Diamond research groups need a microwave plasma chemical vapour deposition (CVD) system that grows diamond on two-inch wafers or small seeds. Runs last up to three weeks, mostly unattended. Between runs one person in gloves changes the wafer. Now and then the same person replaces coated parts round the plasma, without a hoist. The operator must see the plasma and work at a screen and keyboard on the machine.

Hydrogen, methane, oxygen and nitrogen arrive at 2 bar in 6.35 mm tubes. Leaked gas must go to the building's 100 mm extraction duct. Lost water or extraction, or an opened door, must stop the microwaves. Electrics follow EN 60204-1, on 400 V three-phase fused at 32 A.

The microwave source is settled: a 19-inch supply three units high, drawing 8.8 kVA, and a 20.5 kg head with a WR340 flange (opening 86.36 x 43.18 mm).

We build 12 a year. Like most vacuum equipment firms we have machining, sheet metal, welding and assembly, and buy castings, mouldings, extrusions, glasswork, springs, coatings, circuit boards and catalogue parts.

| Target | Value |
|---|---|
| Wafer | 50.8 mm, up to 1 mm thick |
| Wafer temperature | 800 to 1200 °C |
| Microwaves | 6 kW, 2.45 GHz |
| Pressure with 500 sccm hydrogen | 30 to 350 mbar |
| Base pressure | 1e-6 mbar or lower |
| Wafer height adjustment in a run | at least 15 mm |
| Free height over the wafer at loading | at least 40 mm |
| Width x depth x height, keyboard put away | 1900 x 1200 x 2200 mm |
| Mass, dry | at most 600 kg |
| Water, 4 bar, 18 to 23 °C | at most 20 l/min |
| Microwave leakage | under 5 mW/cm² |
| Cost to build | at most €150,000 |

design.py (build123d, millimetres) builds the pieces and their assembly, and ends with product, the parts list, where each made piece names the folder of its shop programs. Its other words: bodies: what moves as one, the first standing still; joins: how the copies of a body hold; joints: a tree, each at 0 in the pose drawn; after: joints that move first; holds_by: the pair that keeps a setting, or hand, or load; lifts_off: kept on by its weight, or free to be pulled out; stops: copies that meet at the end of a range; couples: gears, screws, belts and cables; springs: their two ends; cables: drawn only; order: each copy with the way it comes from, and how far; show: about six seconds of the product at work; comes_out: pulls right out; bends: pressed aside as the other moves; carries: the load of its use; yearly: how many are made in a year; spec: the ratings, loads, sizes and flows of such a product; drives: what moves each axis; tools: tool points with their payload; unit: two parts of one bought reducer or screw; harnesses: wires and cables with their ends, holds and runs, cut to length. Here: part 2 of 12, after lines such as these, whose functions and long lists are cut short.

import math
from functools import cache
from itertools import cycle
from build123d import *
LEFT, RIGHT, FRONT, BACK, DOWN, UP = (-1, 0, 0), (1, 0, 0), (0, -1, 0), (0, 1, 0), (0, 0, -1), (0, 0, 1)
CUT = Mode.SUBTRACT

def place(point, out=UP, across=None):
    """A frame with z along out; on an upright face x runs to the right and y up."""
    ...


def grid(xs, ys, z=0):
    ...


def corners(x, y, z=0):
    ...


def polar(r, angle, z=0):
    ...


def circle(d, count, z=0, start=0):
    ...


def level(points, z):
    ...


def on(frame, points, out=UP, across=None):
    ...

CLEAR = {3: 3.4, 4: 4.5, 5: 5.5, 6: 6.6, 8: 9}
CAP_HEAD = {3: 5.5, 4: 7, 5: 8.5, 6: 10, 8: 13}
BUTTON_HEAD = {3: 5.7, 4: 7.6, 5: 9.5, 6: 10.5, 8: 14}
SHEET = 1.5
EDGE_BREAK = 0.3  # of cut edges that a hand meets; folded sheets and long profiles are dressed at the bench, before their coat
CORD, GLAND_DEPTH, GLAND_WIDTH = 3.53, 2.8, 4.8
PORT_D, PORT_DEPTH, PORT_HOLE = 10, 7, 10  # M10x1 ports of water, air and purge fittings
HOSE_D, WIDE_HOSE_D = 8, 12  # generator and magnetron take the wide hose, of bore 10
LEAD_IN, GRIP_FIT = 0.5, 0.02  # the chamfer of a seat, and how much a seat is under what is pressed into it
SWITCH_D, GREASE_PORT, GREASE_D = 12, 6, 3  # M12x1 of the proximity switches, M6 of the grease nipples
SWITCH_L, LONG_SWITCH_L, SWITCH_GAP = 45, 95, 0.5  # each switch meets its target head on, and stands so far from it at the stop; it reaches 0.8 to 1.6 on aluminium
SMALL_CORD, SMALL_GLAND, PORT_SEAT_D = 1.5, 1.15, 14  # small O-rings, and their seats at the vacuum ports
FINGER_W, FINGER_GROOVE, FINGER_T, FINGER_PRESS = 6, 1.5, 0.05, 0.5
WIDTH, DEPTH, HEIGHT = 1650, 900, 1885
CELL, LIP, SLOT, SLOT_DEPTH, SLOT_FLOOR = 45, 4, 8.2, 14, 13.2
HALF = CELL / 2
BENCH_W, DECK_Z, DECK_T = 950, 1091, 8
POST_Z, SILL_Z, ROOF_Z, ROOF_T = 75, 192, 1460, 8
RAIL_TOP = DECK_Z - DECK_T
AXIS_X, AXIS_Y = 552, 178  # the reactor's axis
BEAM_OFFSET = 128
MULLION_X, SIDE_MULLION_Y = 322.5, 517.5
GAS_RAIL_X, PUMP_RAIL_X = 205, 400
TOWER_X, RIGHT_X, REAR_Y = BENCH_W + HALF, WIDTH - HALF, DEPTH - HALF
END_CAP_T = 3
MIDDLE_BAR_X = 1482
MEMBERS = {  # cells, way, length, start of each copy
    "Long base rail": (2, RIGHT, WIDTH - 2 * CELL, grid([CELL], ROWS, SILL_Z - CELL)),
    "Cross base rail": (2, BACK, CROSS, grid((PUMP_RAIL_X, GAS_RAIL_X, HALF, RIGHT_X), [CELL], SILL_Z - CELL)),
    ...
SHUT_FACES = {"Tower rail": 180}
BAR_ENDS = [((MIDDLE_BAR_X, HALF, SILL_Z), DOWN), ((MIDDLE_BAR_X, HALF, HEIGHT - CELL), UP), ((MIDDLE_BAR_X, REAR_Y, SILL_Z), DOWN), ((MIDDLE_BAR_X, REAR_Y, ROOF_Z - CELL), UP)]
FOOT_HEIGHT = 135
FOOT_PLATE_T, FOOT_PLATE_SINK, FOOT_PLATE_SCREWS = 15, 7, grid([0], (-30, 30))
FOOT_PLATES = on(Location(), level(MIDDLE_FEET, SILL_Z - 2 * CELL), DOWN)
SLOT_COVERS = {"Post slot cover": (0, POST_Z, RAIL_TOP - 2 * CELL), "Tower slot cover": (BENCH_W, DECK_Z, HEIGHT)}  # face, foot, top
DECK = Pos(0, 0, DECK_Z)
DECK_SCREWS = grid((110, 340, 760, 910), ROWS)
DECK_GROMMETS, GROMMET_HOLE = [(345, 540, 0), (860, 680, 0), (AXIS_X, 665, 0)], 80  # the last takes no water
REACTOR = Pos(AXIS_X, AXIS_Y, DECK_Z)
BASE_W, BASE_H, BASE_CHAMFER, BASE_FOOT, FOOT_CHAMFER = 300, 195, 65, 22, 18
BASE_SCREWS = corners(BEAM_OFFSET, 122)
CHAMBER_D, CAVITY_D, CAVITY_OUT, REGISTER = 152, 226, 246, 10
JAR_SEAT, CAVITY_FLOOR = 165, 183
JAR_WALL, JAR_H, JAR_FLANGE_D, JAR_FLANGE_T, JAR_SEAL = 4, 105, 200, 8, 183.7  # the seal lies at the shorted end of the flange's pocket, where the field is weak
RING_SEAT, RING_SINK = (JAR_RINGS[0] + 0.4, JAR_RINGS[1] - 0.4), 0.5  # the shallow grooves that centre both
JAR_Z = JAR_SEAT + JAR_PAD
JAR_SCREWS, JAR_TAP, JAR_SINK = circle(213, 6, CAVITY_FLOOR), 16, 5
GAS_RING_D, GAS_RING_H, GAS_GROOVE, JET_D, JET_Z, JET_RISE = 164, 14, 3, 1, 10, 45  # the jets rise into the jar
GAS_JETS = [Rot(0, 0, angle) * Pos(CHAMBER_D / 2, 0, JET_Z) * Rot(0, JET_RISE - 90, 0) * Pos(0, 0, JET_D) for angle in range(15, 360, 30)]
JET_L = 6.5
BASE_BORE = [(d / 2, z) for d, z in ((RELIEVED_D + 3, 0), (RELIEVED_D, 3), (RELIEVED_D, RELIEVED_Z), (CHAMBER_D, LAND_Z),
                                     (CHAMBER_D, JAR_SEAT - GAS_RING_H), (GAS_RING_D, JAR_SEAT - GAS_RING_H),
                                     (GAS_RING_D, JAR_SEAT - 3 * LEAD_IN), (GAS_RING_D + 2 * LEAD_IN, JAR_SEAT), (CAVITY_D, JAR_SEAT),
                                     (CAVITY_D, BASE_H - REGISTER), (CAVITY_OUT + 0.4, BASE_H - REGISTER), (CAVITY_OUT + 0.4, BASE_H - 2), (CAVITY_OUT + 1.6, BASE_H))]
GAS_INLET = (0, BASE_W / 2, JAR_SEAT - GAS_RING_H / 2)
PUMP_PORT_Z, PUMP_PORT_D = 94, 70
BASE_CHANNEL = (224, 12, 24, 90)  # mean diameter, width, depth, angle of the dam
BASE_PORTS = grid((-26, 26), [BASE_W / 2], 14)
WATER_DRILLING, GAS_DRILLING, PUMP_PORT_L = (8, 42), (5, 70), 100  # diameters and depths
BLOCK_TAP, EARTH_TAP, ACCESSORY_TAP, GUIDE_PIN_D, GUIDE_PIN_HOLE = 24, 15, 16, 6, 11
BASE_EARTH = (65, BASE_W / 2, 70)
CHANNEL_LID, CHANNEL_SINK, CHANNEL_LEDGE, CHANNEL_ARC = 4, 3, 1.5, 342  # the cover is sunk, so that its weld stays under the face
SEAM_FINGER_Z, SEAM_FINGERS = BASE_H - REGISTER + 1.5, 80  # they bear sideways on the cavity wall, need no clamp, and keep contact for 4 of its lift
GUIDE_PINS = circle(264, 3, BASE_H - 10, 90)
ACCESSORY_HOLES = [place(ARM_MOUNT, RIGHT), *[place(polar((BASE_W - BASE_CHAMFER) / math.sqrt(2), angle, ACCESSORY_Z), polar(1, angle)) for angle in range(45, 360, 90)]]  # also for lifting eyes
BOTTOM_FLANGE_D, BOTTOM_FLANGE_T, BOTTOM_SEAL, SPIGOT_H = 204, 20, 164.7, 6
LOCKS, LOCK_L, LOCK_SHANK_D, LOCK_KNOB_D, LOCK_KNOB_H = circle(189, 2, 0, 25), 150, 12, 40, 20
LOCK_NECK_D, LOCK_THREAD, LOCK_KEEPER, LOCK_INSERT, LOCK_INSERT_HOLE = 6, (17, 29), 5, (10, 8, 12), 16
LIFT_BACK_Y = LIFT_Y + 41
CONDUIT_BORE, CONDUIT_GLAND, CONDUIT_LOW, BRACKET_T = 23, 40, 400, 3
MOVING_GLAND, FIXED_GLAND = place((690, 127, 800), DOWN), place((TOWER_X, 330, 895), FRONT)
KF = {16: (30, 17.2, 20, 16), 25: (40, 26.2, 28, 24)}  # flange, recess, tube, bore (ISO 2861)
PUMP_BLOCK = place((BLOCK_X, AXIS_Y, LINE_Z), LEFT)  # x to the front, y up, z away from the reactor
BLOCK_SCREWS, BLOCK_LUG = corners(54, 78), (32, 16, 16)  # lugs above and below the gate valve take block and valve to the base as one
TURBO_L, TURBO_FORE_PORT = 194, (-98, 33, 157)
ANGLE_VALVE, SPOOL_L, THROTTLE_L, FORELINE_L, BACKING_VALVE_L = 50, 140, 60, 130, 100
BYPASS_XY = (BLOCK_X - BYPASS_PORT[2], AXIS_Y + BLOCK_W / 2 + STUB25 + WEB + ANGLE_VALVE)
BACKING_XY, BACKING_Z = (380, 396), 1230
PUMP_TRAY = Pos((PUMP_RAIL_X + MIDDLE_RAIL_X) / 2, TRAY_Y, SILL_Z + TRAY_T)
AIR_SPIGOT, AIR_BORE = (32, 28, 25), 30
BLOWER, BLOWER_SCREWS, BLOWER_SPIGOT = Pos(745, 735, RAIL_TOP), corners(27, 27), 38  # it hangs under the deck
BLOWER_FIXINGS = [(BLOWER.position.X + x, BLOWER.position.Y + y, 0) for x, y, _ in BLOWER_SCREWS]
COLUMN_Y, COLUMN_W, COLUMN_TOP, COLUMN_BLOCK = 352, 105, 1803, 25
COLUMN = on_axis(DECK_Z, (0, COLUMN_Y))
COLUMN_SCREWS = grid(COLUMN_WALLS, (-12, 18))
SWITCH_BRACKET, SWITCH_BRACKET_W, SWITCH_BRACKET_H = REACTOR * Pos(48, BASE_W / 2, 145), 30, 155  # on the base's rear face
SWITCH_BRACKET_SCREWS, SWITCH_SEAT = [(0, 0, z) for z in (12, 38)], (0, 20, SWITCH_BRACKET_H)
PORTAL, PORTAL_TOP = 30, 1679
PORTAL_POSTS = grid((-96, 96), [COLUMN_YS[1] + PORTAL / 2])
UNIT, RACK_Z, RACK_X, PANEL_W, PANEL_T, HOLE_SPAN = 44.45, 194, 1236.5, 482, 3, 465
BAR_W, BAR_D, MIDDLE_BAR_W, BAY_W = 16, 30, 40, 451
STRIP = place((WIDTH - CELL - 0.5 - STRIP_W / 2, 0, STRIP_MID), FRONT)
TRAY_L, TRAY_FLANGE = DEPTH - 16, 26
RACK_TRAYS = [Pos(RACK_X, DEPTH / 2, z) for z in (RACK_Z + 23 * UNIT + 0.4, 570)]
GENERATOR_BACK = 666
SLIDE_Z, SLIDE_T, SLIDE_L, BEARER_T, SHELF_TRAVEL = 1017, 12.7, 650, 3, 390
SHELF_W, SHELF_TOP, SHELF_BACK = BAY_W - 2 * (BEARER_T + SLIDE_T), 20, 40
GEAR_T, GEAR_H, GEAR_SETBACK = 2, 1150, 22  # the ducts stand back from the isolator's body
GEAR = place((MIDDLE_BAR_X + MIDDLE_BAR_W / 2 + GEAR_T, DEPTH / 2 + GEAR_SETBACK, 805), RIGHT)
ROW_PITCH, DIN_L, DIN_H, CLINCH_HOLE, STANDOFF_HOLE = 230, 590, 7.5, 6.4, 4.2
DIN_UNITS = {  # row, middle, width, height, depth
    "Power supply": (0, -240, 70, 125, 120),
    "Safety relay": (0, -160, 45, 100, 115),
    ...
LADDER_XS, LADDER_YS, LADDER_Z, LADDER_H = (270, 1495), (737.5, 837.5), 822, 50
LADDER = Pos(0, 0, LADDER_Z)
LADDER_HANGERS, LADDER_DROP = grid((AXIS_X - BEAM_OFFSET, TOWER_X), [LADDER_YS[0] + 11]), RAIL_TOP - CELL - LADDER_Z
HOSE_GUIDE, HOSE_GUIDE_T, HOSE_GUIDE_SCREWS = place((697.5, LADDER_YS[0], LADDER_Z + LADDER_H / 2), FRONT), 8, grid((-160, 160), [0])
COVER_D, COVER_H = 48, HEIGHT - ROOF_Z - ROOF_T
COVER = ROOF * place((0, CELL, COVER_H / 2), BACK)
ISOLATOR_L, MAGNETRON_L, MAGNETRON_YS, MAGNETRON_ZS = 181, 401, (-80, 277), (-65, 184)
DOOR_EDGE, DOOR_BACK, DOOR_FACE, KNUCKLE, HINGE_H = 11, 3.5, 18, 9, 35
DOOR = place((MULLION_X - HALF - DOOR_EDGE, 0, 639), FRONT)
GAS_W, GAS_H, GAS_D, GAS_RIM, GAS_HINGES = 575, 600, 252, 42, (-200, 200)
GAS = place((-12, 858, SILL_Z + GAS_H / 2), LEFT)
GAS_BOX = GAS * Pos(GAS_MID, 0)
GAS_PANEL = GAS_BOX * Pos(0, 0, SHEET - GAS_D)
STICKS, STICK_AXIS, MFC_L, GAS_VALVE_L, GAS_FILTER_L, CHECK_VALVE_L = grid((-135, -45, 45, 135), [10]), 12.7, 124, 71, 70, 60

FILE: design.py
MFC_FEET, ACTUATOR_H = [(-9, -34.5, 0), (9, 34.5, 0)], 70
FACE_SEAL, FACE_SEAL_PITCH, FACE_SEAL_BORE, FACE_SEAL_L, FACE_SEAL_THREAD, FACE_SEAL_NUT = 14.29, 1.411, 4.6, 12, (4.8, 15.7), 20.6  # face seal 1/4
GASKET, BEAD = (11.9, 5.6, 0.7), [(4.5, -0.4), (4.1, 0), (3.75, 0), (3.35, -0.4)]
GAS_TUBE, GAS_TUBE_WALL, GAS_BEND, WELD_GLAND_L, CONNECTOR_L, CONNECTOR_STUB = 6.35, 0.9, 12.7, 33, 27, (9.5, 3)
GAS_MANIFOLD = GAS_PANEL * Pos(0, STICKS[0][1] + MFC_L / 2 + GAS_VALVE_L + CHECK_VALVE_L - 3 * FACE_SEAL_L + CONNECTOR_L)
GAS_MANIFOLD_SCREWS, GAS_OUTLET, GAS_SOCKETS = grid((-90, 90), [19]), (175, 12, STICK_AXIS), [(x, 0, STICK_AXIS) for x, _, _ in STICKS]
GAS_VALVES = [GAS_PANEL * place((x, y + MFC_L / 2 - FACE_SEAL_L, STICK_AXIS), BACK) for x, y, _ in STICKS]
CHECK_VALVES = [at * Pos(0, 0, GAS_VALVE_L - FACE_SEAL_L) for at in GAS_VALVES]
GAS_FILTERS = [GAS_PANEL * place((x, y - MFC_L / 2 + FACE_SEAL_L, STICK_AXIS), FRONT) for x, y, _ in STICKS]
INLET_VALVES = [at * Pos(0, 0, GAS_FILTER_L - FACE_SEAL_L) for at in GAS_FILTERS]
GAS_MONITORS, GAS_MONITOR_SCREWS, REFERENCE_D = on(GAS_PANEL, grid([-225], (130, 225))), grid((-20, 20), [0]), 6
GAS_DOOR_SEAT = GAS_BOX * Pos(GAS_W / 2 - 32, 150)  # in the rim
GAS_DOOR_SWITCH = GAS_DOOR_SEAT * place((0, 0, DOOR_FACE - SHEET - 3 * SWITCH_GAP), DOWN)  # it reaches further on steel
GAS_GALLERY, GAS_PASS, GAS_PASS_D = (5, 313), (0, -150), 40
GAS_WALL = GAS_BOX * place((-GAS_W / 2, 0, -GAS_D / 2 - 25), LEFT, UP)
GAS_INLETS, GAS_INLET_L, DUCT_AT, DUCT_D, DUCT_WALL, DUCT_L = grid((-35, -5, 25, 55), [-230]), 24, (0, 190), 100, 2, 90
GAS_STUB_L = 80  # the building's lines are welded on outside the rear panel, so that every screwed joint under supply pressure lies in the exhausted box
AIR_INLET = (0, -230)  # low in the front wall, so that the exhaust's 50 m3/h sweep all four lines and draw the box down by 30 Pa
GAS_TUBES = {f"{gas} tube": (at * Pos(0, 0, GAS_VALVE_L - FACE_SEAL_L), inlet)  # the mouths of its two nuts
             for gas, at, inlet in zip(("Hydrogen", "Methane", "Oxygen", "Nitrogen"), INLET_VALVES, on(GAS_WALL, level(GAS_INLETS, FACE_SEAL_L - GAS_INLET_L), DOWN))}
GAS_CONNECTORS = [*on(GAS_MANIFOLD, GAS_SOCKETS, FRONT), GAS_MANIFOLD * place(GAS_OUTLET, RIGHT)]
GAS_ADAPTER = REACTOR * place(GAS_INLET, BACK)
FINAL_VALVE = GAS_ADAPTER * Pos(0, 0, CONNECTOR_L - FACE_SEAL_L)  # it keeps the air out of the line while the chamber is open
FEED_GLANDS = [GAS_CONNECTORS[-1] * Pos(0, 0, CONNECTOR_L - FACE_SEAL_L), FINAL_VALVE * Pos(0, 0, GAS_VALVE_L - FACE_SEAL_L)]  # the ends of the line to the reactor
TUBE_GLANDS = sum(GAS_TUBES.values(), ())
SEAL_NUTS = {  # the mouths of each copy's nuts
    **{f"Gas valve-{k}": [at] for k, at in enumerate([*GAS_VALVES, *INLET_VALVES, FINAL_VALVE], 1)},
    **{f"Gas filter-{k}": [at] for k, at in enumerate(GAS_FILTERS, 1)},
    **{f"Check valve-{k}": [at, at * place((0, 0, CHECK_VALVE_L), DOWN)] for k, at in enumerate(CHECK_VALVES, 1)},
    **{f"Weld gland-{k}": [at] for k, at in enumerate([*TUBE_GLANDS, *FEED_GLANDS], 1)},
}
WATER_BRANCHES, WATER_L, WATER_W, WATER_BORE = grid(range(-150, 151, 50), [0]), 370, 36, 14
WATER_ENDS, WATER_PLUG = [place((side * WATER_L / 2, 0, WATER_W / 2), (side, 0, 0)) for side in (1, -1)], (16, 1.5)
WATER_SCREWS, WATER_MAIN, G_HALF = [(-175, 12, 0), (175, -12, 0)], (75, 0, 0), (20.96, 1.814)
BRANCH_VALVE_L, FLOW_SWITCH_L, MAIN_VALVE_L, FITTING_L, WIDE_BRANCHES = 44, 62, 66, 20, 2

# ---- Infill panels, 1 clear of the frame
GAP, INSET, BLOCK_REACH = 1, 16, 17


def opening(out, plane, across, zs):
    """Frame, width and height of the panel in an opening of the frame."""
    middle = (plane, sum(across) / 2) if out in (LEFT, RIGHT) else (sum(across) / 2, plane)
    return place((*middle, sum(zs) / 2), out), across[1] - across[0] - 2 * GAP, zs[1] - zs[0] - 2 * GAP


FOUR = ((-1, -1, LEFT), (-1, 1, BACK), (1, -1, RIGHT), (1, 1, BACK))  # side, height, and the way to the slot that the block sits in
SIX, TWO = (*FOUR, (-1, 0, LEFT), (1, 0, RIGHT)), ((-1, 1, LEFT), (1, 1, BACK))
PANELS = {  # frame, width, height, blocks
    "Front panel": (*opening(FRONT, 0, (CELL, MULLION_X - HALF), (SILL_Z, RAIL_TOP - CELL)), FOUR[:2]),
    "Left panel": (*opening(LEFT, 0, (CELL, DEPTH - CELL), (SILL_Z, RAIL_TOP - 2 * CELL)), (*FOUR[1:], (-1, 0.6, LEFT))),
    "Right panel": (*opening(RIGHT, WIDTH, (CELL, DEPTH - CELL), (SILL_Z, ROOF_Z - CELL)), SIX),
    "Bench rear panel": (*opening(BACK, DEPTH, (CELL, BENCH_W), (SILL_Z, RAIL_TOP - CELL)), (*FOUR, (-1, 0.52, LEFT), (1, 0.52, RIGHT))),
    "Rack rear panel": (*opening(BACK, DEPTH, (BENCH_W + CELL, WIDTH - CELL), (SILL_Z, ROOF_Z - CELL)), FOUR),
    "Front side cover": (*opening(LEFT, BENCH_W, (CELL, SIDE_MULLION_Y - HALF), (DECK_Z, ROOF_Z - CELL)), TWO),
    "Rear side cover": (*opening(LEFT, BENCH_W, (SIDE_MULLION_Y + HALF, DEPTH - CELL), (DECK_Z, ROOF_Z - CELL)), TWO),
}
SIDE_COVERS = ("Front side cover", "Rear side cover")


def fixings(*names):
    """The screws' places on the panels' outer faces; x points to the slot."""
    return [frame * place((u * (w / 2 - INSET), v * (h / 2 - INSET), 0), UP, way) for frame, w, h, spots in map(PANELS.get, names) for u, v, way in spots]


FRONT_PANEL_NUTS = [place((MULLION_X - HALF, HALF, z), LEFT) for z in (240, 615, 1010)]
GRIP = PANELS["Front side cover"][0] * Pos(2, 78)
GRIP_W, GRIP_H = 82, 38
REAR, RACK_REAR = PANELS["Bench rear panel"][0], PANELS["Rack rear panel"][0]
# The services stand on the frame, behind the rear panel: water on a channel from post to post, small ports on an angle on the post, the distributor on one under the rail
BULKHEAD, BULKHEAD_T, BULKHEAD_FLANGE, BULKHEAD_HALF, BULKHEAD_YS = REAR * Pos(0, 0, -SHEET), 4, 40, (BENCH_W - CELL) / 2, (-76, 185)
PORT_BRACKET_W, PORT_BRACKET_YS = 50, (-370, -78)
DISTRIBUTOR_BRACKET, DISTRIBUTOR_BRACKET_W, DISTRIBUTOR_BRACKET_YS = REAR * Pos(0, 0, -5), 390, (295, RAIL_TOP - CELL - REAR.position.Z)
BULKHEAD_NUTS = [REAR * place((side * BULKHEAD_HALF, y, -HALF), (-side, 0, 0), UP) for side in (-1, 1) for y in (-30, 160)]
PORT_BRACKET_NUTS = [REAR * place((-BULKHEAD_HALF, y, -HALF), RIGHT, UP) for y in (-320, -120)]
DISTRIBUTOR_BRACKET_NUTS = [REAR * place((x, DISTRIBUTOR_BRACKET_YS[1], -HALF), FRONT, UP) for x in (-150, 150)]
WATER_BARS = [BULKHEAD * place((-200, y, -BULKHEAD_T), DOWN) for y in (0, 130)]
WATER_MAINS = [bar * place(WATER_MAIN, DOWN, LEFT) for bar in WATER_BARS]
BRANCH_ENDS = [on(bar, level(WATER_BRANCHES, WATER_W + length)) for bar, length in zip(WATER_BARS, (BRANCH_VALVE_L, FLOW_SWITCH_L))]
VALVE_HATCH, VALVE_HATCH_SIZE, VALVE_WINDOW, VALVE_HATCH_SCREWS = REAR * Pos(-200, 65), (366, 86), (330, 74), grid((-175, 175), [0])  # the branch valves are set through it
BLEED_VALVE, VALVE_GROMMET = BULKHEAD * Pos(-417.5, 65), REAR * Pos(-60, 235)
DRIP_TRAY, DRIP_L, DRIP_W, DRIP_H, DRIP_SCREWS = Pos(WATER_BARS[0].position.X, WATER_BARS[0].position.Y, 545), 400, 130, 25, grid((-170, 170), [0], 34)
DRIP_TRAYS = [DRIP_TRAY, Pos(RACK_X, GENERATOR_BACK + 1 + DRIP_W, RACK_TRAYS[0].position.Z)]  # under the manifolds, and under the generator's elbows
DRAIN_AT, DRAIN_HOLE, DRAIN_L = (180, -80, SHEET), 12.2, 30
LEAK_SENSORS, TRAY_DRAINS = ([tray * Pos(at) for tray in DRIP_TRAYS] for at in ((-175, -50, SHEET), DRAIN_AT))
SERVICE_PORTS = grid([-417.5], range(-345, -94, 50))  # air, nitrogen, bleed, pump exhaust, tray drain, relief
HATCH_W, HATCH_H, HATCH_LAP = 552, 320, 20  # the dry pump comes out here
HATCH = place((PUMP_TRAY.position.X, DEPTH + SHEET, SILL_Z + GAP + HATCH_H / 2), BACK)
HATCH_SCREWS = corners((HATCH_W - HATCH_LAP) / 2, (HATCH_H - HATCH_LAP) / 2) + [(0, (HATCH_H - HATCH_LAP) / 2, 0)]
DISTRIBUTOR, DISTRIBUTOR_PORTS, DISTRIBUTOR_SCREWS = DISTRIBUTOR_BRACKET * place((0, 325, -BRACKET_T), DOWN), grid(range(-168, 169, 24), (-14, 14), 34), grid((-178, 178), [0])
FAN, FAN_SCREWS = RACK_REAR * Pos(60, 480), corners(52.5, 52.5)
MAINS_GLAND, MAINS_GLAND_D = RACK_REAR * Pos(-255, -520), 25

# ---- Protective earth; x points along the lug
LUG_T, STUD_FOOT = 0.8, 0.8  # the nuts leave room for a ring terminal
EARTH_STUDS = {  # by the copy that each is welded to
    "Gear plate-1": GEAR * place((0, -300, 0), UP, BACK),
    "Right panel-1": PANELS["Right panel"][0] * place((20, -380, -SHEET), DOWN, BACK),
    "Rack rear panel-1": RACK_REAR * place((-255, -420, -SHEET), DOWN, BACK),
    "Bench rear panel-1": REAR * place((260, 270, -SHEET), DOWN, FRONT),
    "Gas box end-2": GAS_BOX * place((-230, GAS_H / 2, -170), BACK, DOWN),
    "Gas box shell-1": GAS_WALL * place((90, 80, -SHEET), DOWN, FRONT),
    "Gas box door-1": GAS * place((110, 80, DOOR_FACE - SHEET), DOWN, FRONT),
    "Front door-1": DOOR * place((130, 240, DOOR_FACE - SHEET), DOWN, FRONT),
    **{f"{name}-1": PANELS[name][0] * place((0, -40, -SHEET), DOWN, FRONT) for name in SIDE_COVERS},
    "Tower cover-1": COVER * place((-60, -130, COVER_D - SHEET), DOWN, FRONT),
}
STRIP_STUD, BAR_EARTH = STRIP * place((25, -450, -PANEL_T), DOWN, FRONT), place((MIDDLE_BAR_X, PANEL_T + BAR_D, 600), BACK, UP)
STUDS = {**EARTH_STUDS, "Switch strip-1": STRIP_STUD}
EARTH_SLOTS = [place((MULLION_X + HALF, HALF, 880), RIGHT), place((AXIS_X - BEAM_OFFSET, 800, RAIL_TOP - CELL), DOWN), place((RIGHT_X, CELL, 520), BACK)]
EARTH_SCREWS = {"mullion": EARTH_SLOTS[0] * Rot(0, 0, -90), "deck beam": EARTH_SLOTS[1], "reactor": REACTOR * place(BASE_EARTH, BACK, DOWN),
                "tower post": EARTH_SLOTS[2] * Rot(0, 0, -90), "rack bar": BAR_EARTH}
EARTH_LUGS = {**{host: at * Pos(0, 0, STUD_FOOT) for host, at in STUDS.items()}, **EARTH_SCREWS}

# ---- Sockets of the bought units, each in its unit's own frame: z is the way the plug comes out, x the row of its pins.
SOCKET_H, SOCKET_SINK = 8, 2
ROUND_SOCKETS = {"M8": 8, "M12": 12, "M23": 23, "BNC": 10, "push-pull": 16, "SMA": 6}  # they stand proud
FLAT_SOCKETS = {"C13": (26, 19), "D-sub 9": (17, 9), "D-sub 15": (26, 9), "D-sub 37": (56, 9), "RJ45": (12, 9), "USB-A": (13, 5), "HDMI": (15, 6)}  # they are sunk
MOTOR_CAP, STAGE_MOTOR_L, LIFT_MOTOR_L = (40, 20), 52, 80
SOCKETS = {
    "Generator": {name: (plug, place((x, y, -GENERATOR_BACK), DOWN)) for name, plug, x, y in (
        ("mains", "M23 6", 123, 30), ("high voltage", "push-pull 2", 10, 15), ("head", "M23 12", 55, 15), ("remote", "D-sub 15", 185, 45), ("enable", "M12 4", 185, 5))},
    "Magnetron head": {name: (plug, place((x, MAGNETRON_YS[1], 30), BACK)) for name, plug, x in (("high voltage", "push-pull 2", 320), ("head", "M23 12", 365))},
    "Microwave isolator": {name: ("SMA", place((x, y, 28), UP)) for name, x, y in (("reflected power", 63, 152), ("arc", 103, 175))},
    "Computer": {name: (plug, place((x, 125, z), BACK)) for name, plug, x, z in (
        ("mains", "C13", 115, 25), ("network", "RJ45", 60, 25), ("video", "HDMI", 15, 25), ("mouse", "USB-A", 115, 70), ("keyboard", "USB-A", 80, 70), ("key", "M8 3", 45, 70))},
    "Monitor": {name: (plug, place((x, -130, 0), DOWN)) for name, plug, x in (("mains", "C13", -20), ("video", "HDMI", 22))},
    "Pyrometer display": {f"fibre {k}": ("SMA", place((x, 25, -110), DOWN)) for k, x in ((1, -30), (2, -10))},
    "Dry pump": {"mains": ("C13", place((170, 0, 238), RIGHT))},
    "Jar blower": {"mains": ("M12 power 3", place((92, 75, -84), RIGHT))},
    "Turbopump case": {"supply": ("M12 power 4", place((-37, 52, TURBO_L - 8), UP)), "signals": ("M8 4", place((-62, -25, TURBO_L + 4), LEFT))},
    **{f"{name} motor case": {use: (plug, place((MOTOR_CAP[0] / 2, y, -length - MOTOR_CAP[1] / 2), RIGHT)) for use, plug, y in (("phases", "M12 4", -11), ("encoder", "M12 8", 11))}
       for name, length in (("Stage", STAGE_MOTOR_L), ("Lift", LIFT_MOTOR_L))},
    "Throttle case": {use: (plug, place((32, -105, z - THROTTLE_L / 2), RIGHT)) for use, plug, z in (("phases", "M12 4", -9), ("encoder", "M12 8", 9))},
    "Gate pilot valve": {"signals": ("M12 5", place((-385, 47, 36), LEFT))},
    "Bypass valve": {"signals": ("M8 3", place((0, -33, 108), UP))},
    "Purge valve": {"signals": ("M8 3", place((-13, 0, 85), LEFT))},
    "Capacitance gauge": {"signals": ("M8 4", place((-26, 0, 90), LEFT))},
    "Flow controller": {use: ("M12 5", place((0, y, 125), UP)) for use, y in (("in", -20), ("out", 20))},
    "Gas monitor": {"signals": ("M8 4", place((22, 22, 28), UP))},
    **{unit: {use: (plug, place((x, side * DIN_UNITS[unit][3] / 2, high - DIN_H), (0, side, 0))) for use, plug, x, side, high in plugs} for unit, plugs in (
        ("Controller", [("field", "D-sub 37", -50, -1, 46), ("network", "RJ45", 30, -1, 18), ("valves", "D-sub 15", 30, 1, 44), ("remote", "D-sub 9", 70, 1, 44)]),
        ("Valve island", [("coils", "D-sub 15", 60, 1, 40)]))},
    "Supply valve": {"coil": ("M12 4", place((66, 0, 35), RIGHT))},
}

# ---- Cable ways and their tie points. Each point's frame has z toward the bundle and x along it
TIE_SLOT, TIE_BRIDGE, TIE_EYE, TIE_EYE_EDGE = (9, 4), 6, 5, 6
MOUNT_L, MOUNT_W, MOUNT_H = 20, 20, 7
GEAR_FRONT, GEAR_BACK = GEAR.position.X, GEAR.position.X - GEAR_T
CORD_Z, BOND_Z, POWER_Z, DATA_Z, USB_ZS = MAINS_GLAND.position.Z, 410, 905, 1138, (805, 685)  # lanes along the gear plate
POWER_Y, DATA_Y, COMPUTER_YS = 55, 77, (440, 500)  # lanes up it
TRAY_LANES, TRAY_TIES, TRAY_WINDOW = {"stage": 750, "drives": 767, "air": 786, "power": 805, "trunks": 824}, range(335, 1300, 135), (1320, 1465)
LEDGE_W, LEDGE_END, LEDGE_Z = 30, 930, LADDER_Z + LADDER_H  # the tray's front wall is folded outward; the leads to the distributor are tied on it
LEDGE_Y, LEDGE_TIES = LADDER_YS[0] - 16, {"gas": 342, "water": 450, "deck": 540, "lift": 612}
FLANGE_X, FLANGE_Z, FEED_HOLE = RACK_X - (BAY_W - SHEET) / 2, [tray.position.Z - TRAY_FLANGE for tray in RACK_TRAYS], (123, 395, 0)
BEAM_XS, BEAM_Z, HOSE_Y, FIBRE_Y = (TOWER_X, AXIS_X + BEAM_OFFSET, AXIS_X - BEAM_OFFSET), RAIL_TOP - HALF, 440, SIDE_MULLION_Y
GAUGE_LANE, DECK_LANES, TURBO_LANE, TURBO_WAY = 275, (640, 665), ((105, 305), (238, 665)), (133, 360, 0)
PORTAL_X, PORTAL_Y, PORTAL_TIES = AXIS_X + PORTAL_POSTS[1][0] + PORTAL / 2, AXIS_Y + COLUMN_Y + PORTAL_POSTS[1][1], (1270, 1420)
WEB_X, WEB_Y, WEB_TIES, WEB_TIE_PITCH = AXIS_X + 10, 447, (1570, 1600), 30
LIFT_EDGE, LIFT_BACK, GUIDE_BAR = AXIS_X + 90, AXIS_Y + LIFT_BACK_Y, (HOSE_GUIDE * Pos(0, -122, HOSE_GUIDE_T / 2)).position
TIE_BRIDGES = {  # two slots in a plate
    "Gear plate-1": [*on(Pos(GEAR_FRONT, 0), grid([0], range(190, 760, 140), CORD_Z) + grid([0], (720, 450, 305, 160), BOND_Z), RIGHT, BACK),
                     *on(Pos(GEAR_FRONT, 0), [(0, POWER_Y, z) for z in (450, 700, 1000)] + [(0, DATA_Y, 1200)], RIGHT, UP),
                     *on(Pos(GEAR_BACK, 0), grid([0], (620, 520, 340, 195), POWER_Z) + grid([0], (600, 380, 195), DATA_Z) + [(0, 240, USB_ZS[0]), (0, 300, USB_ZS[1])], LEFT, BACK),
                     *on(Pos(GEAR_BACK, 0), [(0, POWER_Y, z) for z in (700, 1000, 1110, 1215, 1320)] + [(0, DATA_Y, 1320), (0, COMPUTER_YS[0], USB_ZS[0])] + [(0, COMPUTER_YS[1], z) for z in (720, 1035)], LEFT, UP)],
    "Cable tray-1": [*on(LADDER, [(x, y, 0) for x in TRAY_TIES for lane, y in TRAY_LANES.items() if x > TOWER_X + 100 or lane not in ("stage", "trunks")]),
                     *on(Location(), grid(LEDGE_TIES.values(), [LEDGE_Y], LEDGE_Z), UP, BACK), *on(Location(), grid((730, 870), [LEDGE_Y], LEDGE_Z))],
    "Rack tray-2": on(RACK_TRAYS[1], grid((-130, 130), [FIBRE_Y - DEPTH / 2], -SHEET), DOWN),
    "Keyboard shelf-1": [place((1400, SHELF_BACK - 25, SLIDE_Z + SHELF_TOP), UP, BACK)],
    "Deck-1": [*on(DECK, [(140, 400, 0), (175, 495, 0), (210, 590, 0)], UP, TURBO_WAY), *on(DECK, [(370, DECK_LANES[0], 0), (340, DECK_LANES[1], 0)]), *on(DECK, [(720, 470, 0), (365, 220, 0), (GAUGE_LANE, 540, 0)], UP, BACK)],
}
TIE_EYES = {  # a hole beside an edge
    **{f"Rack tray-{k}": on(Location(), grid([FLANGE_X], (150, 300, 450, 600), z), DOWN, BACK) for k, z in enumerate(FLANGE_Z, 1)},
    "Lift back plate-1": [place((LIFT_EDGE, LIFT_BACK, z), RIGHT, UP) for z in range(585, 901, 105)],
    "Conduit bracket-1": [place((MOVING_GLAND.position.X + 20, AXIS_Y + 38, MOVING_GLAND.position.Z + BRACKET_T / 2), BACK, RIGHT)],
}
TIE_BARS = {  # the tie goes round the piece, or between two holes in it
    "Portal post-2": [place((PORTAL_X, PORTAL_Y, z), RIGHT, UP) for z in PORTAL_TIES],
    "Head web-1": [place((WEB_X, WEB_Y, z), RIGHT, BACK) for z in WEB_TIES],
    "Hose guide-1": on(Location(), grid((672, 772), [GUIDE_BAR.Y], GUIDE_BAR.Z), DOWN),
    "Tray hanger-2": [place((TOWER_X, LADDER_HANGERS[1][1] - 7, 950), FRONT, UP)],
}

TIE_MOUNTS = {  # clipped into a slot of the frame, which runs along x; a tie passes either way
    "Deck beam-1": [*[place((BEAM_XS[0] - HALF, y, BEAM_Z), LEFT, BACK) for y in (200, 520)], place((BEAM_XS[0], 620, RAIL_TOP), UP, BACK)],
    "Deck beam-2": [*[place((BEAM_XS[1] + HALF, y, BEAM_Z), RIGHT, BACK) for y in (470, 610)], *[place((BEAM_XS[1], y, BEAM_Z - HALF), DOWN, BACK) for y in (HOSE_Y, FIBRE_Y)]],
    "Deck beam-3": [*[place((BEAM_XS[2] - HALF, y, BEAM_Z), LEFT, BACK) for y in (490, 630)], *[place((BEAM_XS[2], y, BEAM_Z - HALF), DOWN, BACK) for y in (HOSE_Y, FIBRE_Y, 630)]],
    "Side mullion-1": [place((TOWER_X + HALF, FIBRE_Y, 1110), RIGHT, UP)],
    "Cross base rail-2": [place((GAS_RAIL_X + HALF, 700, SILL_Z - 3 * HALF), RIGHT, BACK)],
}


# ======== Features
def block(xs, ys, zs, mode=Mode.ADD, r=0):
    """A box between limits; r rounds the edges along z."""
    with BuildSketch(Plane.XY.offset(min(zs))) as plan:
        with Locations((sum(xs) / 2, sum(ys) / 2)):
            if r:
                RectangleRounded(abs(xs[1] - xs[0]), abs(ys[1] - ys[0]), r)
            else:
                Rectangle(abs(xs[1] - xs[0]), abs(ys[1] - ys[0]))
    extrude(plan.sketch, abs(zs[1] - zs[0]), mode=mode)


def slab(width, height, zs, mode=Mode.ADD, r=0, at=(0, 0)):
    block((at[0] - width / 2, at[0] + width / 2), (at[1] - height / 2, at[1] + height / 2), zs, mode, r)


def rods(d, starts, way, length, mode=Mode.ADD):
    with Locations(*[place(start, way) for start in starts]):
        Cylinder(d / 2, length, align=(Align.CENTER, Align.CENTER, Align.MIN), mode=mode)


def disc(d, zs, mode=Mode.ADD, at=(0, 0)):
    rods(d, [(at[0], at[1], min(zs))], UP, abs(zs[1] - zs[0]), mode)


def drill(d, starts, way, depth):
    rods(d, starts, way, depth, CUT)


def drill_for(screws, d, depth, frame):
    """Holes under screws that are placed in the product, in the piece that stands at frame."""
    with Locations(*[frame.inverse() * screw for screw in screws]):
        Cylinder(d / 2, depth, align=(Align.CENTER, Align.CENTER, Align.MAX), mode=CUT)


def counterbore(size, starts, way, depth, sink):
    drill(CLEAR[size], starts, way, depth)
    drill(CAP_HEAD[size] + 1, starts, way, sink)


def seats(d, starts, way, depth):
    """Bores that fit, each with a lead-in."""
    for start in starts:
        turned([(0, 0), (d / 2 + LEAD_IN, 0), (d / 2, LEAD_IN), (d / 2, depth), (0, depth)], place(start, way), CUT)


def stud(d, pitch, length, at):
    """A threaded end on a shoulder, with its relief and chamfer."""
    tooth, relief = round(0.75 * pitch, 1), 2 * pitch
    turned([(0, 0), (d / 2 - tooth, 0), (d / 2 - tooth, relief), (d / 2, relief), (d / 2, length - tooth), (d / 2 - tooth, length), (0, length)], at)


def grease_way(mouth, lock, depth):
    """A port for a nipple, the drilling from it to the groove round a lead screw's nut, and the thread of the nut's set screw."""
    drill_for([mouth], GREASE_PORT, 9, Location())
    drill_for([mouth], GREASE_D, depth, Location())
    drill_for([lock], 5, depth, Location())


def hexagon(flats, zs, mode=Mode.ADD):
    with BuildSketch(Plane.XY.offset(zs[0])) as plan:
        RegularPolygon(flats / 2, 6, major_radius=False)
    extrude(plan.sketch, zs[1] - zs[0], mode=mode)


def prism(outline, zs, mode=Mode.ADD, r=0, plane=Plane.XY):
    with BuildSketch(plane.offset(zs[0])) as plan:
        Polygon(*outline, align=None)
        if r:
            fillet(plan.vertices(), r)
    extrude(plan.sketch, zs[1] - zs[0], dir=plane.z_dir, mode=mode)


def turned(outline, at=Location(), mode=Mode.ADD, arc=360):
    """An outline of (r, z), revolved about the z axis of at."""
    with BuildSketch(Plane(at * Plane.XZ.location)) as half:
        Polygon(*outline, align=None)
    revolve(half.sketch.faces(), Axis(at.position, Plane(at).z_dir), arc, mode=mode)


def ring(outer, inner, zs, mode=Mode.ADD, at=Location(), arc=360):
    turned([(inner / 2, zs[0]), (outer / 2, zs[0]), (outer / 2, zs[1]), (inner / 2, zs[1])], at, mode, arc)


def gland(bore, at):
    """The face groove of an O-ring that has the vacuum inside."""
    ring(bore + 2 * GLAND_WIDTH, bore, (-GLAND_DEPTH, 0), CUT, at)


def finger_groove(d, z):
    """In a bore, for fingers that bear inward on the diameter d."""
    disc(d + 2 * FINGER_GROOVE, (z, z + FINGER_W), CUT)


def sealed_port(mouth):
    """M10x1, with a seat for an O-ring under the valve's shoulder."""
    drill_for([mouth], PORT_D, PORT_HOLE, Location())
    drill_for([mouth], PORT_SEAT_D, SMALL_GLAND, Location())


def folded(line, plane, length, t=SHEET):
    """Sheet along a middle line, with bends of one thickness inside, half its length to each side of the plane."""
    with BuildSketch(plane) as section:
        with BuildLine():
            FilletPolyline(*line, radius=1.5 * t)
        trace(line_width=t)
    extrude(section.sketch, length / 2, both=True)


def piped(path, d, bore=0):
    with BuildSketch(Plane(path @ 0, z_dir=path % 0)) as section:
        Circle(d / 2)
        if bore:
            Circle(bore / 2, mode=CUT)
    sweep(section.sketch, path)


def dressed(blank):
    """A folded sheet with its cut rims broken on both faces."""
    with BuildPart() as piece:
        add(blank)
        cuts = piece.faces().filter_by(GeomType.PLANE).filter_by(lambda face: 2 * face.area / face.outer_wire().length < SHEET)
        rims = [edge for face in cuts for edge in face.edges()]
        chamfer([edge for edge in rims if rims.count(edge) == 1], EDGE_BREAK)
    return piece.part


def vents(at, columns, rows, plane=Plane.XY):
    with BuildSketch(plane) as slots:
        with Locations(at), GridLocations(70, 14, columns, rows):
            SlotOverall(60, 6)
    extrude(slots.sketch, -SHEET, mode=CUT)


def sockets(unit):
    for plug, at in SOCKETS[unit].values():
        family = plug.split()[0]
        if family in ROUND_SOCKETS:
            rods(ROUND_SOCKETS[family], [(at * Pos(0, 0, -1)).position], Plane(at).z_dir, SOCKET_H + 1)
            drill(ROUND_SOCKETS[family] - 2, [(at * Pos(0, 0, SOCKET_H)).position], -Plane(at).z_dir, SOCKET_SINK)
        else:
            with Locations(at):
                Box(*FLAT_SOCKETS[plug], SOCKET_SINK, align=(Align.CENTER, Align.CENTER, Align.MAX), mode=CUT)


def tie_slots(copy, frame, t):
    """A bridge between two slots at each tie point of the plate that stands at frame; no slot is narrower than the plate is thick."""
    length, width = max(TIE_SLOT[0], 1.5 * t), max(TIE_SLOT[1], t)
    for at in TIE_BRIDGES[copy]:
        with BuildSketch(Plane(frame.inverse() * at)) as slots, GridLocations(0, max(TIE_BRIDGE, t) + width, 1, 2):
            SlotOverall(length, width)
        extrude(slots.sketch, -t, mode=CUT)


def tie_eyes(copy, frame, t):
    drill_for([at * place((0, t / 2, -TIE_EYE_EDGE), BACK) for at in TIE_EYES[copy]], TIE_EYE, t, frame)


@cache
def sleeve(outer, inner, length):
    with BuildPart() as piece:
        ring(outer, inner, (0, length))
    return piece.part


# ======== Standard parts
@cache
def screw(name):
    kind, size = name.split(" M")
    d, length = map(int, size.split("x"))
    tip = min(0.6, 0.12 * d)
    shank = [(0, -length), (d / 2 - tip, -length), (d / 2, tip - length)]
    with BuildPart() as piece:
        if kind == "ISO4762":
            r = CAP_HEAD[d] / 2
            turned([*shank, (d / 2, 0), (r, 0), (r, 0.9 * d), (0.9 * r, d), (0, d)])
            hexagon(0.8 * d, (0.45 * d, d), CUT)
        elif kind == "ISO7380":
            r, high = BUTTON_HEAD[d] / 2, 0.55 * d
            turned([*shank, (d / 2, 0), (r, 0), (r, 0.15 * high), (0.8 * r, 0.62 * high), (0.42 * r, high), (0, high)])
            hexagon(0.6 * d, (0.4 * high, high), CUT)
        else:
            turned([*shank, (d / 2, -0.62 * d), (1.12 * d, 0), (0, 0)])
            hexagon(0.65 * d, (-0.44 * d, 0), CUT)
    return piece.part


@cache
def nut(d, flats, high):
    with BuildPart() as piece:
        hexagon(flats, (0, high))
        turned([(d / 2, 0), (flats / 2, 0), (0.6 * flats, 0.07 * flats), (0.6 * flats, high - 0.07 * flats), (flats / 2, high), (d / 2, high)], mode=Mode.INTERSECT)
    return piece.part


@cache
def make_lock_nut():
    """ISO 7040, M5."""
    with BuildPart() as piece:
        add(nut(5, 8, 4.7))
        turned([(2.5, 4.7), (3.75, 4.7), (3.2, 6.2), (2.5, 6.2)])
    return piece.part


@cache
def make_clinch_nut():
    """M5."""
    with BuildPart() as piece:
        ring(CLINCH_HOLE, 5, (-0.9, 0))
        ring(8.7, 5, (0, 2))
    return piece.part


@cache
def pin(d, zs):
    with BuildPart() as piece:
        disc(d, zs)
        chamfer(piece.edges().filter_by(GeomType.CIRCLE), 0.4)
    return piece.part


def proximity_switch(length):
    """z = 0 is its sensing face, and its cable leaves toward +z."""
    return pin(SWITCH_D, (0, length))


@cache
def o_ring(bore, cord=CORD):
    with BuildPart() as piece:
        Torus((bore + cord) / 2, cord / 2)
    return piece.part


@cache
def make_grease_nipple():
    """DIN 71412 A, M6."""
    with BuildPart() as piece:
        turned([(0, -5.5), (3, -5.5), (3, 3), (2.2, 5.5), (3.25, 7.5), (3.25, 8.5), (2, 10), (0, 10)])
        hexagon(7, (0, 3))
        disc(2, (-5.5, 9), CUT)
    return piece.part


@cache
def make_angled_grease_nipple():
    """DIN 71412 C, M6; its head points along x."""
    with BuildPart() as piece:
        disc(GREASE_PORT, (-5.5, 0))
        slab(9, 9, (0, 13), r=1)
        turned([(0, 0), (3, 0), (3, 7), (2.2, 9.5), (3.25, 11.5), (3.25, 12.5), (2, 14), (0, 14)], place((0, 0, 9), RIGHT))
        disc(2, (-5.5, 10.5), CUT)
        drill(1.5, [(0, 0, 9)], RIGHT, 13)
    return piece.part


@cache
def make_tie_mount():
    """A saddle with a crossed tunnel for the tie; two barbed legs clip behind the lips of a slot."""
    x = SLOT / 2
    with BuildPart() as piece:
        slab(MOUNT_L, MOUNT_W, (0, MOUNT_H), r=2)
        for size in ((MOUNT_L, 6), (6, MOUNT_W)):
            slab(*size, (2, MOUNT_H - 2), CUT)
        for side in (-1, 1):
            prism([(side * y, z) for y, z in ((x - 0.1, 0), (x - 0.1, -LIP), (x + 0.5, -LIP), (x - 0.6, -LIP - 3), (x - 1.1, -LIP - 3), (x - 1.1, 0))], (-6, 6), plane=Plane.YZ)
    return piece.part


@cache
def make_hose_fitting(hose_d=HOSE_D):
    with BuildPart() as piece:
        disc(PORT_D, (-PORT_DEPTH, 0))
        disc(hose_d + 2, (0, 8))
        hexagon(hose_d + 5, (0, 5))
        hexagon(hose_d + 6, (8, FITTING_L))
        disc(6, (-PORT_DEPTH, FITTING_L), CUT)
        disc(hose_d, (10, FITTING_L), CUT)
    return piece.part


@cache
def make_hose_elbow(hose_d=HOSE_D):
    with BuildPart() as piece:
        disc(PORT_D, (-PORT_DEPTH, 22))
        hexagon(14, (0, 8))
        slab(13, 13, (22, 36), r=2)
        rods(10, [(0, 0, 29)], RIGHT, 12)
        prism([p[:2] for p in circle(max(hose_d, HOSE_D) + 8, 6)], (11, 23), plane=Plane((0, 0, 29), BACK, RIGHT))
        disc(6, (-PORT_DEPTH, 32.5), CUT)
        drill(min(5, hose_d - 1), [(23, 0, 29)], LEFT, 23)
        drill(hose_d, [(23, 0, 29)], LEFT, 10)
    return piece.part


@cache
def make_star_knob():
    with BuildPart() as piece:
        turned([(0, -8), (3, -8), (3, 0), (7, 0), (8, 10), (16, 14), (16, 21), (13, 23), (0, 23)])
        drill(11, circle(36, 5, 23), DOWN, 14)
    return piece.part


# ======== Frame
def cores(cells):
    return [(0, 0, 0)] if cells == 1 else grid([0], (-HALF, HALF))


def slotted_section(cells=1, shut=None, scale=1):
    """The section of the slotted profile; shut is the angle of a face that has no slot."""
    side = [(HALF, SLOT / 2), (HALF - LIP, SLOT / 2), (HALF - LIP, 10), (14, 10), (HALF - SLOT_DEPTH, SLOT_FLOOR / 2)]
    slot = [(x * scale, y * scale) for x, y in side + [(x, -y) for x, y in reversed(side)]]
    faces = [Pos(core) * Rot(0, 0, angle) for core in cores(cells) for angle in (0, 90, 180, 270) if angle != shut and core[1] * polar(1, angle)[1] > -1]
    with BuildSketch() as section:
        RectangleRounded(CELL * scale, cells * CELL * scale, 3 * scale)
        with Locations(*faces):
            Polygon(*slot, align=None, mode=CUT)
        if shut:
            with Locations(Rot(0, 0, shut)):
                Polygon(*slot[2:-2], align=None, mode=CUT)
        with Locations(*cores(cells)):
            Circle(3.4 if scale == 1 else 2.5, mode=CUT)
        with GridLocations(33 * scale, (cells * CELL - 12) * scale, 2, 2):
            Rectangle(8 * scale, 8 * scale, mode=CUT)
        if cells == 2:
            void = [(SLOT_FLOOR / 2, -SLOT_DEPTH), (12, -8.5), (20, -8.5), (20, 8.5), (12, 8.5), (SLOT_FLOOR / 2, SLOT_DEPTH)]
            Polygon(*void, *[(-x, -y) for x, y in void], align=None, mode=CUT)
    return section.sketch


def member_at(point):
    """The name and frame of the member in which a point lies."""
    for name, (cells, way, length, starts) in MEMBERS.items():
        for frame in on(Location(), starts, way):
            p = (frame.inverse() * Pos(point)).position
            if abs(p.X) < HALF and abs(p.Y) < cells * HALF and 0 < p.Z < length:
                return name, frame


@cache
def butt_joints(upright):
    """(copy, point, way, host) for each core that butts on another member. Rails hang on button heads in the host's slot; uprights are bolted through it."""
    found = []
    for name, (cells, way, length, starts) in MEMBERS.items():
        for k, frame in enumerate(on(Location(), starts, way), 1):
            for end in on(frame, cores(cells), DOWN) + on(frame, level(cores(cells), length)):
                point, out = end.position, Plane(end).z_dir
                if (way == UP) == upright and (host := member_at(point + out * LIP)):
                    found.append((f"{name}-{k}", point, out, host))
    return found


def through_bolt(point, out):
    return place(Vector(point) + Vector(out) * (CELL - SLOT_DEPTH), out)


def member_holes(name):
    """(mouth, d, depth, tapped) of each hole in a member, in its own coordinates; a mouth's z points out of the hole."""
    _, way, _, starts = MEMBERS[name]
    own = place(starts[0], way).inverse()
    bolted = [joint[1:] for joint in butt_joints(True)] + [(Vector(p), Vector(out), member_at(Vector(p) + Vector(out) * LIP)) for p, out in BAR_ENDS]
    holes = [(own * place(point, out), 8, 25, True) for copy, point, out, _ in butt_joints(way == UP) if copy == f"{name}-1"]
    for _, point, out, (host, frame) in butt_joints(False):
        if host == name:
            across = Vector(abs(out.X), abs(out.Y))
            holes.append((frame.inverse() * place(point + (out + across) * HALF, across), 7.5, CELL, False))  # for the key
    high = MEMBERS[name][0] * CELL
    for point, out, (host, frame) in bolted:
        if host == name:
            far_side = frame.inverse() * place(point + out * high, out)
            holes += [(far_side, CLEAR[8], high, False), (far_side, 14, high - CELL + 2 * LIP, False)]
    if starts[0][2] == POST_Z:
        holes.append((place((0, 0, 0), DOWN), 12, FOOT_HEIGHT - POST_Z + 10, True))
    if name == "Middle base rail":
        holes += [(own * at, 13, CELL - 2, False) for at in FOOT_PLATES]
    return holes


@cache
def frame_member(name, dressed_ends=()):
    cells, _, length, _ = MEMBERS[name]
    with BuildPart() as piece:
        extrude(slotted_section(cells, SHUT_FACES.get(name)), length)
        for end in dressed_ends:
            chamfer(piece.edges().group_by(Axis((0, 0, 0), end))[-1], EDGE_BREAK)
        for mouth, d, depth, _ in member_holes(name):
            drill_for([mouth], d, depth, Location())
    return piece.part


def make_long_base_rail():
    return frame_member("Long base rail", dressed_ends=(UP, DOWN))


def make_cross_base_rail():
    return frame_member("Cross base rail")


def make_middle_base_rail():
    return frame_member("Middle base rail")


def make_left_post():
    return frame_member("Left post", dressed_ends=(DOWN,))


def make_right_tower_post():
    return frame_member("Right tower post", dressed_ends=(UP, DOWN))


def make_right_rear_post():
    return frame_member("Right rear post", dressed_ends=(DOWN,))


def make_left_tower_post():
    return frame_member("Left tower post", dressed_ends=(UP,))


def make_middle_rear_post():
    return frame_member("Middle rear post")


def make_door_mullion():
    return frame_member("Door mullion")


def make_side_mullion():
    return frame_member("Side mullion")


def make_deck_beam():
    return frame_member("Deck beam")


def make_roof_rail():
    return frame_member("Roof rail")


def make_rear_roof_rail():
    return frame_member("Rear roof rail")


def make_tower_rail():
    return frame_member("Tower rail", dressed_ends=(UP, DOWN))


def make_bench_rail():
    return frame_member("Bench rail")


def make_left_top_rail():
    return frame_member("Left top rail")


@cache
def make_levelling_foot():
    with BuildPart() as piece:
        turned([(0, 0), (39.5, 0), (39.5, 5), (36, 8), (14, 17), (11, 21), (7, 21), (7, 10), (0, 10)])
    return piece.part


@cache
def make_foot_spindle():
    with BuildPart() as piece:
        disc(14, (10, 22))
        hexagon(14, (22, 30))
        disc(12, (30, FOOT_HEIGHT))
    return piece.part


@cache
def make_foot_plate():
    with BuildPart() as piece:
        slab(CELL, 2 * CELL, (0, FOOT_PLATE_T), r=3)
        disc(12, (0, FOOT_PLATE_T), CUT)
        counterbore(6, level(FOOT_PLATE_SCREWS, FOOT_PLATE_T), DOWN, FOOT_PLATE_T, FOOT_PLATE_SINK)
    return piece.part


@cache
def make_end_cap():
    with BuildPart() as piece:
        slab(CELL, 2 * CELL, (0, END_CAP_T), r=3)
        for core, d in zip(cores(2), (6.84, 6)):  # one peg grips, the other only keeps it from turning
            rods(d, [core], DOWN, 10)
    return piece.part


def slot_cover(name):
    _, foot, top = SLOT_COVERS[name]
    with BuildPart() as piece:
        block((0, LIP), (-SLOT / 2 - 0.02, SLOT / 2 + 0.02), (0, top - foot))
        block((LIP, LIP + 1), (-SLOT / 2 - 0.4, SLOT / 2 + 0.4), (0, top - foot))
        block((0.8, LIP + 1), (0.8 - SLOT / 2, SLOT / 2 - 0.8), (0, top - foot), CUT)
    return piece.part


@cache
def slot_nut(d=6):
    """A hammer nut; z = 0 is the profile's face, and x lies across the slot."""
    with BuildPart() as piece:
        slab(16, 7.8, (-LIP - 4.3, -LIP))
        disc(7.6, (-LIP, -1))
        disc(d, (-LIP - 4.3, 0), CUT)
    return piece.part


def make_deck():
    with BuildPart() as piece:
        block((0, BENCH_W), (0, DEPTH), (-DECK_T, 0), r=3)
        with Locations(*DECK_SCREWS, *BLOWER_FIXINGS):
            CounterSinkHole(CLEAR[6] / 2, 6.72, counter_sink_angle=90)
        drill(BOTTOM_FLANGE_D + 8, [(AXIS_X, AXIS_Y, 0)], DOWN, DECK_T)
        drill(GROMMET_HOLE, DECK_GROMMETS, DOWN, DECK_T)
        drill(KF[25][0] + 4, [(*BYPASS_XY, 0)], DOWN, DECK_T)
        drill(KF[16][0] + 4, [(*BACKING_XY, 0)], DOWN, DECK_T)
        drill_for([BLOWER * Pos(0, 0, DECK_T)], AIR_SPIGOT[0] + 1, DECK_T, DECK)
        drill_for(on(REACTOR, BASE_SCREWS) + on(COLUMN, COLUMN_SCREWS + PORTAL_POSTS), CLEAR[6], DECK_T, DECK)
        tie_slots("Deck-1", DECK, DECK_T)
    return piece.part


@cache
def grommet(hole, wall):
    with BuildPart() as piece:
        r = hole / 2
        turned([(r - 3, 2), (r - 3, -wall - 2), (r + 1, -wall - 2), (r + 1, -wall), (r, -wall), (r, 0), (r + 4, 0), (r + 3, 2)])
    return piece.part


# ======== Reactor base and bell jar
def octagon(width, corner):
    a, b = width / 2, width / 2 - corner
    return [(b, -a), (a, -b), (a, b), (b, a), (-b, a), (-a, b), (-a, -b), (-b, -a)]


def arc_slot(d, width, dam, depth, mode=Mode.ADD):
    with BuildSketch() as slot:
        SlotArc(Edge.make_circle(d / 2, start_angle=0, end_angle=CHANNEL_ARC), width, rotation=dam + (360 - CHANNEL_ARC) / 2)
    extrude(slot.sketch, depth, dir=UP, mode=mode)


def water_channel(d, width, depth, dam):
    """A ring that a dam parts between inlet and outlet, with a ledge for the cover that is welded in."""
    arc_slot(d, width, dam, depth, CUT)
    arc_slot(d, width + 2 * CHANNEL_LEDGE, dam, CHANNEL_SINK + CHANNEL_LID, CUT)


def channel_cover(d, width, _, dam):
    with BuildPart() as piece:
        arc_slot(d, width + 2 * CHANNEL_LEDGE - 0.3, dam, CHANNEL_LID)
    return piece.part


def make_reactor_base():
    with BuildPart() as piece:
        for corner, high in ((FOOT_CHAMFER, BASE_FOOT), (BASE_CHAMFER, BASE_H)):
            prism(octagon(BASE_W, corner), (0, high))
            chamfer(piece.edges().group_by(Axis.Z)[-1], EDGE_BREAK)
        turned([(0, 0), *BASE_BORE, (0, BASE_H)], mode=CUT)
        ring(*RING_SEAT, (JAR_SEAT - RING_SINK, JAR_SEAT), CUT)
        gland(JAR_SEAL, Pos(0, 0, JAR_Z))
        finger_groove(CAVITY_OUT, SEAM_FINGER_Z)
        drill(5, level(JAR_SCREWS, JAR_SEAT), DOWN, JAR_TAP)
        drill(PUMP_PORT_D, [(-BASE_W / 2, 0, PUMP_PORT_Z)], RIGHT, PUMP_PORT_L)
        drill_for(on(PUMP_BLOCK, BLOCK_SCREWS), 8, BLOCK_TAP, REACTOR)
        water_channel(*BASE_CHANNEL)
        for (d, depth), mouths in ((WATER_DRILLING, BASE_PORTS), (GAS_DRILLING, [GAS_INLET])):
            drill(d, mouths, FRONT, depth)
        drill(PORT_D, [*BASE_PORTS, GAS_INLET], FRONT, PORT_HOLE)
        drill(6, [BASE_EARTH], FRONT, EARTH_TAP)
        drill_for(on(SWITCH_BRACKET, SWITCH_BRACKET_SCREWS, BACK), 6, EARTH_TAP, REACTOR)
        drill(CLEAR[6], BASE_SCREWS, UP, BASE_FOOT)
        drill(LOCK_INSERT[0], LOCKS, UP, LOCK_INSERT_HOLE)
        drill(GUIDE_PIN_D - GRIP_FIT, level(GUIDE_PINS, BASE_H), DOWN, GUIDE_PIN_HOLE)
        drill_for(ACCESSORY_HOLES, 8, ACCESSORY_TAP, Location())
    return piece.part


def make_base_water_ring():
    return channel_cover(*BASE_CHANNEL)


def make_gas_ring():
    with BuildPart() as piece:
        ring(GAS_RING_D + 0.06, CHAMBER_D, (0, GAS_RING_H - 0.5))
        chamfer(piece.edges().filter_by(GeomType.CIRCLE).group_by(SortBy.RADIUS)[-1], LEAD_IN)
        ring(GAS_RING_D + 1, GAS_RING_D - 2 * GAS_GROOVE, (GAS_RING_H / 2 - GAS_GROOVE, GAS_RING_H / 2 + GAS_GROOVE), CUT)
        drill_for(GAS_JETS, JET_D, JET_L, Location())
    return piece.part
